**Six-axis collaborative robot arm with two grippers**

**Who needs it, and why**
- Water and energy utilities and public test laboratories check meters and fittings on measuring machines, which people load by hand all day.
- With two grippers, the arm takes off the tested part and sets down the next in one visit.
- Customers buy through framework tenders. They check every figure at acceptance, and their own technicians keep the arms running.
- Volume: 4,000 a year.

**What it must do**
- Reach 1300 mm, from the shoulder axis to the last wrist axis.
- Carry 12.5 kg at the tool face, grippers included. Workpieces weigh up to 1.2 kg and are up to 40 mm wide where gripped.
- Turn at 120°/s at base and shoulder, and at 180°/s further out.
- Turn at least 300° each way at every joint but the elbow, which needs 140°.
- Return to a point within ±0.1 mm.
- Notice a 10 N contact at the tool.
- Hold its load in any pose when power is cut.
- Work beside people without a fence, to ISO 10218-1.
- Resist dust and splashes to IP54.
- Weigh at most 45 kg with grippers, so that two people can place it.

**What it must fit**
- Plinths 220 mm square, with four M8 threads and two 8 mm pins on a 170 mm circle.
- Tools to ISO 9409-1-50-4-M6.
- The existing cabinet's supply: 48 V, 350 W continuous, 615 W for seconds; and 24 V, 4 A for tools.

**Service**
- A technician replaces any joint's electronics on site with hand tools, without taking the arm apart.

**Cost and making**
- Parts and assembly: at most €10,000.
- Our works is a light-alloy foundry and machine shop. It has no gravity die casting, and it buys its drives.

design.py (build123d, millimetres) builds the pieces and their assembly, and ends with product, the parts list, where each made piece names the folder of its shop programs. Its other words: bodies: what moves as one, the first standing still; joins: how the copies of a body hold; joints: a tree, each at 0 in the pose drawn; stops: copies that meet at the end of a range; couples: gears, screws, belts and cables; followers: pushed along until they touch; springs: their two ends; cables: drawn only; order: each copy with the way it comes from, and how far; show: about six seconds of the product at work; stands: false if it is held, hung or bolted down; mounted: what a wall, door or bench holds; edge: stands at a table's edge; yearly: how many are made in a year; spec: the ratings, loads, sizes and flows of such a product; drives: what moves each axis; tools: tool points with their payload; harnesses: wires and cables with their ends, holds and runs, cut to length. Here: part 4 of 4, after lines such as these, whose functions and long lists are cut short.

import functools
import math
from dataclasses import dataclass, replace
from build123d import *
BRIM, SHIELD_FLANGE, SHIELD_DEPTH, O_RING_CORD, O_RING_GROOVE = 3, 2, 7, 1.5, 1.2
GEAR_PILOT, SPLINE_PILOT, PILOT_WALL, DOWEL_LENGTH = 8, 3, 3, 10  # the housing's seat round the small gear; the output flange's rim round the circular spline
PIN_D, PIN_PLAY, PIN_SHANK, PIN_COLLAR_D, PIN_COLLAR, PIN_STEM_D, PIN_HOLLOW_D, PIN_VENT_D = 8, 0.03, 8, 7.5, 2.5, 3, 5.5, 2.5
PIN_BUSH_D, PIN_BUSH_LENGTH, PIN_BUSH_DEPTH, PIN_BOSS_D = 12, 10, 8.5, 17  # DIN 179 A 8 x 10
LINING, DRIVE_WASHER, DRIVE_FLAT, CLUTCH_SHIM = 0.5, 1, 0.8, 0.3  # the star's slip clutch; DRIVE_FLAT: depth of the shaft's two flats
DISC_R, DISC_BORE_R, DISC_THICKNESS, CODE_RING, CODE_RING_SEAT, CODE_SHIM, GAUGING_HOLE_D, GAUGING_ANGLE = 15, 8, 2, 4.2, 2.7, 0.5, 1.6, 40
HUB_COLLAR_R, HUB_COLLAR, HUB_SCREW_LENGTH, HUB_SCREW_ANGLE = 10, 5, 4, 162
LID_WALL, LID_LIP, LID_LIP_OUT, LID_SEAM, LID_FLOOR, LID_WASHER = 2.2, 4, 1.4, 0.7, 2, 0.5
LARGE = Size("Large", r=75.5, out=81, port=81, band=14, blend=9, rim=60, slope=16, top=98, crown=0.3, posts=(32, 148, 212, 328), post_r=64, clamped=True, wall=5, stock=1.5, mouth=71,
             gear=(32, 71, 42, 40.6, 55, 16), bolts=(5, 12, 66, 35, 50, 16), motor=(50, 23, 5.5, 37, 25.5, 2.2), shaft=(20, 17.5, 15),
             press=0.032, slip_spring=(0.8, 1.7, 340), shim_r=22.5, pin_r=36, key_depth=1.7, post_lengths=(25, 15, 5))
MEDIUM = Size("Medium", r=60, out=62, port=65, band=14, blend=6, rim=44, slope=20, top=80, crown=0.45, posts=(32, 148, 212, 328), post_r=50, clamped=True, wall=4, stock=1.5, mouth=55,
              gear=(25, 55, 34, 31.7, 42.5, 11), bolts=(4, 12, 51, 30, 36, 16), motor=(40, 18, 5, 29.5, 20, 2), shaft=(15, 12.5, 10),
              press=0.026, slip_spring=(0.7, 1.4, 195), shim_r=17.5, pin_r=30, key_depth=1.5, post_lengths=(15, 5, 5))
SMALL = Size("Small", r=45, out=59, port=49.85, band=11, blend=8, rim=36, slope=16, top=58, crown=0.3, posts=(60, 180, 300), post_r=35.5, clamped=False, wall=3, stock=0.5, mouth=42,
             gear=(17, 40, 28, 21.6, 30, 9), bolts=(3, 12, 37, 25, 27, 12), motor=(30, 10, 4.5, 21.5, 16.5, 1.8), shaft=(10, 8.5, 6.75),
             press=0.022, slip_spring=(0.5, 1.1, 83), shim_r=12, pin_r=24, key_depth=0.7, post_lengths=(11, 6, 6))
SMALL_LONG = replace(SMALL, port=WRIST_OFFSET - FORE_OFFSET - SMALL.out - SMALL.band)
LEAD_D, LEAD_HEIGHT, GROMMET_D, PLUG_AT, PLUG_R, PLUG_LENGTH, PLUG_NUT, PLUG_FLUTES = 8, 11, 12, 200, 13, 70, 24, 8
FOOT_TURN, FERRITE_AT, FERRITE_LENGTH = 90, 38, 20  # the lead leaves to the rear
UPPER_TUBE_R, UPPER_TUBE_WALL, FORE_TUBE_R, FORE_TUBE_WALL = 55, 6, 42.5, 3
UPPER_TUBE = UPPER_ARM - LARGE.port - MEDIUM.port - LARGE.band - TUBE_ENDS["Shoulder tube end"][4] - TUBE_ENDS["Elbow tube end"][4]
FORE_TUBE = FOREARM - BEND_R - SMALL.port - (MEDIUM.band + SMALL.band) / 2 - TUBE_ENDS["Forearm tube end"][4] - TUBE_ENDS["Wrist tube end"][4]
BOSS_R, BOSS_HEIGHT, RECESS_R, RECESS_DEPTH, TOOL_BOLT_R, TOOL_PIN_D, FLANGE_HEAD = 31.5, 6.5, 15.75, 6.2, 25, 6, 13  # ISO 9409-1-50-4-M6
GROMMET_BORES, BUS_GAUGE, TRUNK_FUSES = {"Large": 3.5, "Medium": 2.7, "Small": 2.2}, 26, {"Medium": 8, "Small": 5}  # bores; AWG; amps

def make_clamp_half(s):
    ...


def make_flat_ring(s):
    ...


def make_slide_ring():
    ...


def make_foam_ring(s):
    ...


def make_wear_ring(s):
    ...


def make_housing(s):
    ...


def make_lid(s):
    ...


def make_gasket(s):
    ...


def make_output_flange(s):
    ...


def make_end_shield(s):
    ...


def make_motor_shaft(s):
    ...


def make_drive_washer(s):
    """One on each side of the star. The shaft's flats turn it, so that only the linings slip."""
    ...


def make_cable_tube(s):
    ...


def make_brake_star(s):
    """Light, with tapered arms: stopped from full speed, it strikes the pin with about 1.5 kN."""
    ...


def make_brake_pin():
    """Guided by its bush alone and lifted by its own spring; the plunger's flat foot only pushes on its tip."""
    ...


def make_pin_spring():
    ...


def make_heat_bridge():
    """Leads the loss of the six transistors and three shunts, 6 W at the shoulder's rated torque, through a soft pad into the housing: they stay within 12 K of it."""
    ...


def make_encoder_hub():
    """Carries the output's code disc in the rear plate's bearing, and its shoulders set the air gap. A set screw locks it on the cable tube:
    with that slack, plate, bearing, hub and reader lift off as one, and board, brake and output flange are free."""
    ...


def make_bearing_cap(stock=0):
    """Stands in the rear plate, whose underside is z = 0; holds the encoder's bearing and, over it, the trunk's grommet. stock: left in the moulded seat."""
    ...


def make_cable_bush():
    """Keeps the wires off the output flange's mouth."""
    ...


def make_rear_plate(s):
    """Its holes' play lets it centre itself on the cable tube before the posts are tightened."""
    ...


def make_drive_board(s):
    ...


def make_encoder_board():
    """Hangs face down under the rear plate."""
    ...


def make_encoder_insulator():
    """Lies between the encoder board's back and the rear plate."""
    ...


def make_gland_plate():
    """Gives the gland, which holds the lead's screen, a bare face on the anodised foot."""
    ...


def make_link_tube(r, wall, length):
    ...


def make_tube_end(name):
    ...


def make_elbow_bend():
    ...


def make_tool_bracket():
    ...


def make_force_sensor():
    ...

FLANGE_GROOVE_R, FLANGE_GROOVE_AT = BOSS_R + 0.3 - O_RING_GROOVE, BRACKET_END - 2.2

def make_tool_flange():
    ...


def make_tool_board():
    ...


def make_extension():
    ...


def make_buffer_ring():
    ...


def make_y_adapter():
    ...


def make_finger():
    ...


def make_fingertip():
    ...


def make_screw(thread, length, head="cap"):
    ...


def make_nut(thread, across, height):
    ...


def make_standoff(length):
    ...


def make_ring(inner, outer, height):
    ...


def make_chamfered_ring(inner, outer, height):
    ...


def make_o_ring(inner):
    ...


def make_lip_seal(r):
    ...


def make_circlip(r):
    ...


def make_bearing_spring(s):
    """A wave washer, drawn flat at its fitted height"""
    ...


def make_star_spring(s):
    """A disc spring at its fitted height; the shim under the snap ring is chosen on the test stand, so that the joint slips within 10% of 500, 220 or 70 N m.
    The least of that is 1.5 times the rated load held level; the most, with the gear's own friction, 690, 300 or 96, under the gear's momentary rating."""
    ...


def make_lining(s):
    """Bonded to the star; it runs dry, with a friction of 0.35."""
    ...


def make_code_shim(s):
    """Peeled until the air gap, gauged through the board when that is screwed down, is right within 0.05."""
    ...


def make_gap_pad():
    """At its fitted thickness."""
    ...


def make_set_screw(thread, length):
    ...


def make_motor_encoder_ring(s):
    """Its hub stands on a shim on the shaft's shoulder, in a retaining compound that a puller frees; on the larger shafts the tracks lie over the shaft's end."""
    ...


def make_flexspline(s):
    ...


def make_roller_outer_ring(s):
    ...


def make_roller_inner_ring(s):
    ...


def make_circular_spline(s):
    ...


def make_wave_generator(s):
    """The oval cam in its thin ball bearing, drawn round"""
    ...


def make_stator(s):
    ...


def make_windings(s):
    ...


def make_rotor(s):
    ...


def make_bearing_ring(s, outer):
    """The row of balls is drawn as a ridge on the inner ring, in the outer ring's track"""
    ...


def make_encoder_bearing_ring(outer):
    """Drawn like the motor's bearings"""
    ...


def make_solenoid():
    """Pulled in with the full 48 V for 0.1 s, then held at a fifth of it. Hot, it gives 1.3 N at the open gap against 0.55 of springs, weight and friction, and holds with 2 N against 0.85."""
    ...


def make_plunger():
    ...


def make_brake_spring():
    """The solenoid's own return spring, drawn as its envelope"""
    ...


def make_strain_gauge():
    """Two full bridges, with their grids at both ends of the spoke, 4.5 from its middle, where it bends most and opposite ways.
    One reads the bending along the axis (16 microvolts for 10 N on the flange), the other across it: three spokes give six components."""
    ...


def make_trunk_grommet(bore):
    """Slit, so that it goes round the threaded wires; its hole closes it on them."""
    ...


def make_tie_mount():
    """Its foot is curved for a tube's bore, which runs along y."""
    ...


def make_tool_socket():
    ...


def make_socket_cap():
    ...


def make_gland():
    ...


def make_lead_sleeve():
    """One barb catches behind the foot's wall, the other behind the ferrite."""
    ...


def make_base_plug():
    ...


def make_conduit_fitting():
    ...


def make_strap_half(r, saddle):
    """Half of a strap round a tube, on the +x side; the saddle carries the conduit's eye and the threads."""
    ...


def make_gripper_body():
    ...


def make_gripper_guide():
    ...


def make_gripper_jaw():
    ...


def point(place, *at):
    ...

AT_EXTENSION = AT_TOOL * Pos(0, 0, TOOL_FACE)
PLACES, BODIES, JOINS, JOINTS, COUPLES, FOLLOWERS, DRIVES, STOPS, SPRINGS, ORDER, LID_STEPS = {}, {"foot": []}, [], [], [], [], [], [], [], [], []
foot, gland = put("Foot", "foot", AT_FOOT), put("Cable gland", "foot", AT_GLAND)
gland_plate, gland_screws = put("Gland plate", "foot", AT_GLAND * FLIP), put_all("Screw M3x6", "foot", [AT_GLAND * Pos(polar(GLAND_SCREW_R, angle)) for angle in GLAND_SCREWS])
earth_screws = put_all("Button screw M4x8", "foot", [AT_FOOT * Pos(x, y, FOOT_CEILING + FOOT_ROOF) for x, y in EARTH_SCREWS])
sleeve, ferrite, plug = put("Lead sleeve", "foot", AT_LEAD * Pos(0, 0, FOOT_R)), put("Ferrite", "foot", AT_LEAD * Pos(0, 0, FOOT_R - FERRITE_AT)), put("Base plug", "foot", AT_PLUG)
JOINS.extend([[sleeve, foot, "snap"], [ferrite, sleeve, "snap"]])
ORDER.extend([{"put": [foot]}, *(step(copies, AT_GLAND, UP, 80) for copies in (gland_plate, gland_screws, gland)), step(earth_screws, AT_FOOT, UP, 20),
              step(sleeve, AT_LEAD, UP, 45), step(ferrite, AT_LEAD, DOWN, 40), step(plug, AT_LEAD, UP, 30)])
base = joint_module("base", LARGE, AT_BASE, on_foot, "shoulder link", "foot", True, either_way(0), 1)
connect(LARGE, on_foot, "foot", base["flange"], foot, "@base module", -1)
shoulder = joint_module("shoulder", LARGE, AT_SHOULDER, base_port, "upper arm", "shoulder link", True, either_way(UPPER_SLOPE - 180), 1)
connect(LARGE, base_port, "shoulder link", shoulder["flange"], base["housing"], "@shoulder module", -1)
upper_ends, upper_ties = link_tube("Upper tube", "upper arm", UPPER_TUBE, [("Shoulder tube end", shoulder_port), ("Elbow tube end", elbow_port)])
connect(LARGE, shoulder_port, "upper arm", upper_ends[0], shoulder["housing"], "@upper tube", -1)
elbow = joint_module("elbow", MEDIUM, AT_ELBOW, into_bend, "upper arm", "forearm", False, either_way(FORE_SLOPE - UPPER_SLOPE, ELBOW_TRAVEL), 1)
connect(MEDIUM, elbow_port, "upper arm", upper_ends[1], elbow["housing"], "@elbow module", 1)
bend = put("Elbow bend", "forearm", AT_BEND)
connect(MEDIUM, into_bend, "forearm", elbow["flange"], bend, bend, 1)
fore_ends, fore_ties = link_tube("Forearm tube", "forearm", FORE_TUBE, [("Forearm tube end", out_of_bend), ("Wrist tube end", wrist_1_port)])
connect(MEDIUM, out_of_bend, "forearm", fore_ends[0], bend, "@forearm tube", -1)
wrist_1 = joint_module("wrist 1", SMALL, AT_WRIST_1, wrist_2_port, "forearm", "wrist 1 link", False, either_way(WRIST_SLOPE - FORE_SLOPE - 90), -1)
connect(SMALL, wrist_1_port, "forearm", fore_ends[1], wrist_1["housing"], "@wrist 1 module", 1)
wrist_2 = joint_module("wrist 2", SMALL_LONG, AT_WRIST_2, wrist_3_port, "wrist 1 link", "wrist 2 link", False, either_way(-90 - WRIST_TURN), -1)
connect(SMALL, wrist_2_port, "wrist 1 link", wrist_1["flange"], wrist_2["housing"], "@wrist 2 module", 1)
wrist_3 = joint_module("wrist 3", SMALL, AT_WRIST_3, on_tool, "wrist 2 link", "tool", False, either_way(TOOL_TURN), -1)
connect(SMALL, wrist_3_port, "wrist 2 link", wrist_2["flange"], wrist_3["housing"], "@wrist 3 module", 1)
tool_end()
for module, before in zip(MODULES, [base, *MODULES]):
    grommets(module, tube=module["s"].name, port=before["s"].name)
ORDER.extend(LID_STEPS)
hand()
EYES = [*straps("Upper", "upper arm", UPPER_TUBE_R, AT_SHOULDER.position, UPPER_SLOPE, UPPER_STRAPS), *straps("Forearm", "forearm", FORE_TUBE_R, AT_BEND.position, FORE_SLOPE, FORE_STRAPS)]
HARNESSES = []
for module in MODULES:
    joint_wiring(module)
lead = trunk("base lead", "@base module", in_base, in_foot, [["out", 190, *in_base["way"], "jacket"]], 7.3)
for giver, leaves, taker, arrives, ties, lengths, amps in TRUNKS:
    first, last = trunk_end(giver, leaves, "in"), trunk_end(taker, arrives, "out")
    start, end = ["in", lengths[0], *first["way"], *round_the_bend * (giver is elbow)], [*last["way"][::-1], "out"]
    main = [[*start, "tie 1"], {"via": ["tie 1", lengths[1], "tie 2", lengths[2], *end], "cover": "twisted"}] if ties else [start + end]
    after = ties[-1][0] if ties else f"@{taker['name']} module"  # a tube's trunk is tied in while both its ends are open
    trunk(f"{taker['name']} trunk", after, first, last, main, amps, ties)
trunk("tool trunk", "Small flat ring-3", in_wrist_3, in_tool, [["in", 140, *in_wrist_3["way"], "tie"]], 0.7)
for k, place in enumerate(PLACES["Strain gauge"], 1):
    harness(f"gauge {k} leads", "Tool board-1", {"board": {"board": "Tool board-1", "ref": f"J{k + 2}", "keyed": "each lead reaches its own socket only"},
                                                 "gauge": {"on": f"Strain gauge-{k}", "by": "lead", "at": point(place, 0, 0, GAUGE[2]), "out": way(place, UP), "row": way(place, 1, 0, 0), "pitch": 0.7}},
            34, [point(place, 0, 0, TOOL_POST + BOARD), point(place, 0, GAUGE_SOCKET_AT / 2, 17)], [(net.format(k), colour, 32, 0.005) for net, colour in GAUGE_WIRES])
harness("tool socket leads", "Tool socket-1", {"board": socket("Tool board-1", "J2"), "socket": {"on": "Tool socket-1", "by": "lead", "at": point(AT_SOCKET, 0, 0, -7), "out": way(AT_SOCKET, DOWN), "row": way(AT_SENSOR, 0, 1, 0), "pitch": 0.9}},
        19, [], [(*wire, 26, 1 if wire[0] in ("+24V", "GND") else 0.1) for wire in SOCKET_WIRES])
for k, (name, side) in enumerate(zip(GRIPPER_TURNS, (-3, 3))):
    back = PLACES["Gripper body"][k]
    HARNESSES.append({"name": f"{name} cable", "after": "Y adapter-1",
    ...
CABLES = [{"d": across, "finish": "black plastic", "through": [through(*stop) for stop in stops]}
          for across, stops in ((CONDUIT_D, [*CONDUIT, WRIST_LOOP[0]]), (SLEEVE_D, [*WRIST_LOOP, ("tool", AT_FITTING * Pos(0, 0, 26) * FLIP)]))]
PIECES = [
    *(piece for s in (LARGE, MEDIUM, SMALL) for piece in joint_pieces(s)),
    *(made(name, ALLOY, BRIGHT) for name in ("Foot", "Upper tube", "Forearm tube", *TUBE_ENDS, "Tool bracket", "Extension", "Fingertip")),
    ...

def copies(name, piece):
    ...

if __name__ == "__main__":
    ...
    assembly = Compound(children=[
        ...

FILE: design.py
        *copies("Large flat ring", make_flat_ring(LARGE)),  # Large flat ring
        *copies("Large wear ring", make_wear_ring(LARGE)),  # Large wear ring
        *copies("Large output flange", make_output_flange(LARGE)),  # Large output flange
        *copies("Large end shield", make_end_shield(LARGE)),  # Large end shield
        *copies("Large motor shaft", make_motor_shaft(LARGE)),  # Large motor shaft
        *copies("Large cable tube", make_cable_tube(LARGE)),  # Large cable tube
        *copies("Large brake star", make_brake_star(LARGE)),  # Large brake star
        *copies("Large rear plate", make_rear_plate(LARGE)),  # Large rear plate
        *copies("Large drive board", make_drive_board(LARGE)),  # Large drive board
        *copies("Large clamp half", make_clamp_half(LARGE)),  # Large clamp half
        *copies("Large foam ring", make_foam_ring(LARGE)),  # Large foam ring
        *copies("Large stator", make_stator(LARGE)),  # Large stator
        *copies("Large windings", make_windings(LARGE)),  # Large windings
        *copies("Large rotor", make_rotor(LARGE)),  # Large rotor
        *copies("Large flexspline", make_flexspline(LARGE)),  # Large flexspline
        *copies("Large cross roller outer ring", make_roller_outer_ring(LARGE)),  # Large cross roller outer ring
        *copies("Large cross roller inner ring", make_roller_inner_ring(LARGE)),  # Large cross roller inner ring
        *copies("Large circular spline", make_circular_spline(LARGE)),  # Large circular spline
        *copies("Large wave generator", make_wave_generator(LARGE)),  # Large wave generator
        *copies("Large circlip", make_circlip(LARGE.shaft[1])),  # Large circlip
        *copies("Large bearing circlip", make_circlip(LARGE.shaft[0])),  # Large bearing circlip
        *copies("Large bearing spring", make_bearing_spring(LARGE)),  # Large bearing spring
        *copies("Large star spring", make_star_spring(LARGE)),  # Large star spring
        *copies("Large drive washer", make_drive_washer(LARGE)),  # Large drive washer
        *copies("Large lining", make_lining(LARGE)),  # Large lining
        *copies("Large clutch shim", make_ring(LARGE.shaft[1], LARGE.shim_r, CLUTCH_SHIM)),  # Large clutch shim
        *copies("Large encoder shim", make_code_shim(LARGE)),  # Large encoder shim
        *copies("Large trunk grommet", make_trunk_grommet(GROMMET_BORES["Large"])),  # Large trunk grommet
        *copies("Large motor encoder ring", make_motor_encoder_ring(LARGE)),  # Large motor encoder ring
        *copies("Large bearing outer ring", make_bearing_ring(LARGE, outer=True)),  # Large bearing outer ring
        *copies("Large bearing inner ring", make_bearing_ring(LARGE, outer=False)),  # Large bearing inner ring
        *copies("Large motor seal", make_lip_seal(LARGE.shaft[0])),  # Large motor seal
        *copies("Large output seal", make_lip_seal(LARGE.shaft[1])),  # Large output seal
        *copies("Large O-ring", make_o_ring(LARGE.pilot_r - O_RING_GROOVE)),  # Large O-ring
        *copies("Medium housing", make_housing(MEDIUM)),  # Medium housing
        *copies("Medium lid", make_lid(MEDIUM)),  # Medium lid
        *copies("Medium lid gasket", make_gasket(MEDIUM)),  # Medium lid gasket
        *copies("Medium flat ring", make_flat_ring(MEDIUM)),  # Medium flat ring
        *copies("Medium wear ring", make_wear_ring(MEDIUM)),  # Medium wear ring
        *copies("Medium output flange", make_output_flange(MEDIUM)),  # Medium output flange
        *copies("Medium end shield", make_end_shield(MEDIUM)),  # Medium end shield
        *copies("Medium motor shaft", make_motor_shaft(MEDIUM)),  # Medium motor shaft
        *copies("Medium cable tube", make_cable_tube(MEDIUM)),  # Medium cable tube
        *copies("Medium brake star", make_brake_star(MEDIUM)),  # Medium brake star
        *copies("Medium rear plate", make_rear_plate(MEDIUM)),  # Medium rear plate
        *copies("Medium drive board", make_drive_board(MEDIUM)),  # Medium drive board
        *copies("Medium clamp half", make_clamp_half(MEDIUM)),  # Medium clamp half
        *copies("Medium foam ring", make_foam_ring(MEDIUM)),  # Medium foam ring
        *copies("Medium stator", make_stator(MEDIUM)),  # Medium stator
        *copies("Medium windings", make_windings(MEDIUM)),  # Medium windings
        *copies("Medium rotor", make_rotor(MEDIUM)),  # Medium rotor
        *copies("Medium flexspline", make_flexspline(MEDIUM)),  # Medium flexspline
        *copies("Medium cross roller outer ring", make_roller_outer_ring(MEDIUM)),  # Medium cross roller outer ring
        *copies("Medium cross roller inner ring", make_roller_inner_ring(MEDIUM)),  # Medium cross roller inner ring
        *copies("Medium circular spline", make_circular_spline(MEDIUM)),  # Medium circular spline
        *copies("Medium wave generator", make_wave_generator(MEDIUM)),  # Medium wave generator
        *copies("Medium circlip", make_circlip(MEDIUM.shaft[1])),  # Medium circlip
        *copies("Medium bearing circlip", make_circlip(MEDIUM.shaft[0])),  # Medium bearing circlip
        *copies("Medium bearing spring", make_bearing_spring(MEDIUM)),  # Medium bearing spring
        *copies("Medium star spring", make_star_spring(MEDIUM)),  # Medium star spring
        *copies("Medium drive washer", make_drive_washer(MEDIUM)),  # Medium drive washer
        *copies("Medium lining", make_lining(MEDIUM)),  # Medium lining
        *copies("Medium clutch shim", make_ring(MEDIUM.shaft[1], MEDIUM.shim_r, CLUTCH_SHIM)),  # Medium clutch shim
        *copies("Medium encoder shim", make_code_shim(MEDIUM)),  # Medium encoder shim
        *copies("Medium trunk grommet", make_trunk_grommet(GROMMET_BORES["Medium"])),  # Medium trunk grommet
        *copies("Medium motor encoder ring", make_motor_encoder_ring(MEDIUM)),  # Medium motor encoder ring
        *copies("Medium bearing outer ring", make_bearing_ring(MEDIUM, outer=True)),  # Medium bearing outer ring
        *copies("Medium bearing inner ring", make_bearing_ring(MEDIUM, outer=False)),  # Medium bearing inner ring
        *copies("Medium motor seal", make_lip_seal(MEDIUM.shaft[0])),  # Medium motor seal
        *copies("Medium output seal", make_lip_seal(MEDIUM.shaft[1])),  # Medium output seal
        *copies("Medium O-ring", make_o_ring(MEDIUM.pilot_r - O_RING_GROOVE)),  # Medium O-ring
        *copies("Small housing", make_housing(SMALL)),  # Small housing
        *copies("Small lid", make_lid(SMALL)),  # Small lid
        *copies("Small lid gasket", make_gasket(SMALL)),  # Small lid gasket
        *copies("Small flat ring", make_flat_ring(SMALL)),  # Small flat ring
        *copies("Small wear ring", make_wear_ring(SMALL)),  # Small wear ring
        *copies("Small output flange", make_output_flange(SMALL)),  # Small output flange
        *copies("Small end shield", make_end_shield(SMALL)),  # Small end shield
        *copies("Small motor shaft", make_motor_shaft(SMALL)),  # Small motor shaft
        *copies("Small cable tube", make_cable_tube(SMALL)),  # Small cable tube
        *copies("Small brake star", make_brake_star(SMALL)),  # Small brake star
        *copies("Small rear plate", make_rear_plate(SMALL)),  # Small rear plate
        *copies("Small drive board", make_drive_board(SMALL)),  # Small drive board
        *copies("Small stator", make_stator(SMALL)),  # Small stator
        *copies("Small windings", make_windings(SMALL)),  # Small windings
        *copies("Small rotor", make_rotor(SMALL)),  # Small rotor
        *copies("Small flexspline", make_flexspline(SMALL)),  # Small flexspline
        *copies("Small cross roller outer ring", make_roller_outer_ring(SMALL)),  # Small cross roller outer ring
        *copies("Small cross roller inner ring", make_roller_inner_ring(SMALL)),  # Small cross roller inner ring
        *copies("Small circular spline", make_circular_spline(SMALL)),  # Small circular spline
        *copies("Small wave generator", make_wave_generator(SMALL)),  # Small wave generator
        *copies("Small circlip", make_circlip(SMALL.shaft[1])),  # Small circlip
        *copies("Small bearing circlip", make_circlip(SMALL.shaft[0])),  # Small bearing circlip
        *copies("Small bearing spring", make_bearing_spring(SMALL)),  # Small bearing spring
        *copies("Small star spring", make_star_spring(SMALL)),  # Small star spring
        *copies("Small drive washer", make_drive_washer(SMALL)),  # Small drive washer
        *copies("Small lining", make_lining(SMALL)),  # Small lining
        *copies("Small clutch shim", make_ring(SMALL.shaft[1], SMALL.shim_r, CLUTCH_SHIM)),  # Small clutch shim
        *copies("Small encoder shim", make_code_shim(SMALL)),  # Small encoder shim
        *copies("Small trunk grommet", make_trunk_grommet(GROMMET_BORES["Small"])),  # Small trunk grommet
        *copies("Small motor encoder ring", make_motor_encoder_ring(SMALL)),  # Small motor encoder ring
        *copies("Small bearing outer ring", make_bearing_ring(SMALL, outer=True)),  # Small bearing outer ring
        *copies("Small bearing inner ring", make_bearing_ring(SMALL, outer=False)),  # Small bearing inner ring
        *copies("Small motor seal", make_lip_seal(SMALL.shaft[0])),  # Small motor seal
        *copies("Small output seal", make_lip_seal(SMALL.shaft[1])),  # Small output seal
        *copies("Small O-ring", make_o_ring(SMALL.pilot_r - O_RING_GROOVE)),  # Small O-ring
        *copies("Long-port housing", make_housing(SMALL_LONG)),  # Long-port housing
        *copies("Upper tube", make_link_tube(UPPER_TUBE_R, UPPER_TUBE_WALL, UPPER_TUBE)),  # Upper tube
        *copies("Forearm tube", make_link_tube(FORE_TUBE_R, FORE_TUBE_WALL, FORE_TUBE)),  # Forearm tube
        *copies("Shoulder tube end", make_tube_end("Shoulder tube end")),  # Shoulder tube end
        *copies("Elbow tube end", make_tube_end("Elbow tube end")),  # Elbow tube end
        *copies("Forearm tube end", make_tube_end("Forearm tube end")),  # Forearm tube end
        *copies("Wrist tube end", make_tube_end("Wrist tube end")),  # Wrist tube end
        *copies("Elbow bend", make_elbow_bend()),  # Elbow bend
        *copies("Slide ring", make_slide_ring()),  # Slide ring
        *copies("Brake pin", make_brake_pin()),  # Brake pin
        *copies("Brake pin spring", make_pin_spring()),  # Brake pin spring
        *copies("Brake pin bush", make_chamfered_ring(PIN_D / 2, PIN_BUSH_D / 2, PIN_BUSH_LENGTH)),  # Brake pin bush
        *copies("Bearing cap", make_bearing_cap()),  # Bearing cap
        *copies("Encoder bearing outer ring", make_encoder_bearing_ring(outer=True)),  # Encoder bearing outer ring
        *copies("Encoder bearing inner ring", make_encoder_bearing_ring(outer=False)),  # Encoder bearing inner ring
        *copies("Encoder hub", make_encoder_hub()),  # Encoder hub
        *copies("Cable bush", make_cable_bush()),  # Cable bush
        *copies("Encoder board", make_encoder_board()),  # Encoder board
        *copies("Tool bracket", make_tool_bracket()),  # Tool bracket
        *copies("Force sensor", make_force_sensor()),  # Force sensor
        *copies("Tool flange", make_tool_flange()),  # Tool flange
        *copies("Tool board", make_tool_board()),  # Tool board
        *copies("Extension", make_extension()),  # Extension
        *copies("Buffer ring", make_buffer_ring()),  # Buffer ring
        *copies("Y adapter", make_y_adapter()),  # Y adapter
        *copies("Finger", make_finger()),  # Finger
        *copies("Fingertip", make_fingertip()),  # Fingertip
        *copies("Strain gauge", make_strain_gauge()),  # Strain gauge
        *copies("Tool socket", make_tool_socket()),  # Tool socket
        *copies("Socket cap", make_socket_cap()),  # Socket cap
        *copies("Lead sleeve", make_lead_sleeve()),  # Lead sleeve
        *copies("Base plug", make_base_plug()),  # Base plug
        *copies("Conduit fitting", make_conduit_fitting()),  # Conduit fitting
        *copies("Gripper body", make_gripper_body()),  # Gripper body
        *copies("Gripper guide", make_gripper_guide()),  # Gripper guide
        *copies("Gripper jaw", make_gripper_jaw()),  # Gripper jaw
        *copies("Output encoder disc", make_chamfered_ring(DISC_BORE_R, DISC_R, DISC_THICKNESS)),  # Output encoder disc
        *copies("Brake solenoid", make_solenoid()),  # Brake solenoid
        *copies("Brake plunger", make_plunger()),  # Brake plunger
        *copies("Brake spring", make_brake_spring()),  # Brake spring
        *copies("Flange O-ring", make_o_ring(FLANGE_GROOVE_R)),  # Flange O-ring
        *copies("Cable gland", make_gland()),  # Cable gland
        *copies("Gland plate", make_gland_plate()),  # Gland plate
        *copies("Encoder insulator", make_encoder_insulator()),  # Encoder insulator
        *copies("Heat bridge", make_heat_bridge()),  # Heat bridge
        *copies("Gap pad", make_gap_pad()),  # Gap pad
        *copies("Set screw M3x4", make_set_screw(3, HUB_SCREW_LENGTH)),  # Set screw M3x4
        *copies("Tie mount", make_tie_mount()),  # Tie mount
        *copies("Ferrite", make_ring(GROMMET_D / 2, 10, FERRITE_LENGTH)),  # Ferrite
        *copies("Dowel pin", make_ring(0, TOOL_PIN_D / 2, 12)),  # Dowel pin
        *copies("Dowel 3x10", make_chamfered_ring(0, 1.5, DOWEL_LENGTH)),  # Dowel 3x10
        *copies("Dowel 4x10", make_chamfered_ring(0, 2, DOWEL_LENGTH)),  # Dowel 4x10
        *copies("Dowel 5x10", make_chamfered_ring(0, 2.5, DOWEL_LENGTH)),  # Dowel 5x10
        *copies("Button screw M4x8", make_screw(4, 8, "button")),  # Button screw M4x8
        *copies("Countersunk screw M4x10", make_screw(4, 10, "flush")),  # Countersunk screw M4x10
        *copies("Upper strap saddle", make_strap_half(UPPER_TUBE_R, saddle=True)),  # Upper strap saddle
        *copies("Upper strap cap", make_strap_half(UPPER_TUBE_R, saddle=False)),  # Upper strap cap
        *copies("Forearm strap saddle", make_strap_half(FORE_TUBE_R, saddle=True)),  # Forearm strap saddle
        *copies("Forearm strap cap", make_strap_half(FORE_TUBE_R, saddle=False)),  # Forearm strap cap
        *copies("Standoff M3x5", make_standoff(5)),  # Standoff M3x5
        *copies("Standoff M3x6", make_standoff(6)),  # Standoff M3x6
        *copies("Standoff M3x11", make_standoff(11)),  # Standoff M3x11
        *copies("Standoff M3x15", make_standoff(15)),  # Standoff M3x15
        *copies("Standoff M3x25", make_standoff(25)),  # Standoff M3x25
        *copies("Screw M2x5", make_screw(2, 5)),  # Screw M2x5
        *copies("Screw M2.5x6", make_screw(2.5, 6)),  # Screw M2.5x6
        *copies("Nut M2.5", make_nut(2.5, 5, 2)),  # Nut M2.5
        *copies("Sealing washer", make_ring(1.5, 3, LID_WASHER)),  # Sealing washer
        *copies("Screw M3x6", make_screw(3, 6)),  # Screw M3x6
        *copies("Screw M3x5", make_screw(3, 5)),  # Screw M3x5
        *copies("Screw M3x12", make_screw(3, 12)),  # Screw M3x12
        *copies("Screw M3x25", make_screw(3, 25)),  # Screw M3x25
        *copies("Screw M4x14", make_screw(4, 14)),  # Screw M4x14
        *copies("Screw M4x16", make_screw(4, 16)),  # Screw M4x16
        *copies("Screw M4x30", make_screw(4, 30)),  # Screw M4x30
        *copies("Screw M5x16", make_screw(5, 16)),  # Screw M5x16
        *copies("Screw M5x35", make_screw(5, 35)),  # Screw M5x35
        *copies("Screw M6x16", make_screw(6, 16)),  # Screw M6x16
    ])

product = {
    "name": "Six-axis collaborative robot arm, 1300 mm, with two grippers",
    "yearly": 4000,
    "pieces": {name: entry for piece in PIECES for name, entry in piece.items()},
    "bodies": BODIES,
    "joins": JOINS,
    "joints": JOINTS,
    "couples": COUPLES,
    "followers": FOLLOWERS,
    "drives": DRIVES,
    "stops": STOPS,
    "springs": SPRINGS,
    "harnesses": HARNESSES,
    "cables": CABLES,
    "order": ORDER,
    # This is the arm's rating at its flange. A gripper's bare tips hold 2.8 kg by friction before they slip, and take parts of up to 1.4 kg.
    "tools": [{"on": "Tool flange-1", "at": point(AT_EXTENSION, 0, 0, 0), "payload_kg": 12.5}],
    "stands": False,
    "mounted": [foot],
    "edge": [1, 0, 480],  # of the cabinet that it stands on
    "show": [
        {"move": {"gripper A": 20, "shoulder": -5, "elbow": -4, "wrist 1": 9}, "seconds": 0.8},
        {"move": {"gripper A": 2}, "seconds": 0.4},
        {"move": {"shoulder": 28, "elbow": -30, "wrist 1": 2}, "seconds": 1},
        {"move": {"base": -75, "wrist 2": 30, "wrist 3": -180, "gripper B": 20}, "seconds": 1.6},
        {"move": {"shoulder": 12, "elbow": -32, "wrist 1": 20, "gripper B": 2}, "seconds": 0.8},
        {"move": {"base": 0, "shoulder": 0, "elbow": 0, "wrist 1": 0, "wrist 2": 0, "wrist 3": 0}, "seconds": 1.6},
    ],
    "spec": {"grams": 37000, "volts": 48, "watts": 350, "ip": 54, "loads": [{"on": "Tool flange-1", "newtons": 123}], "mates": [["Tool flange-1", "PCD 50"], [foot, "PCD 170"]]},
}
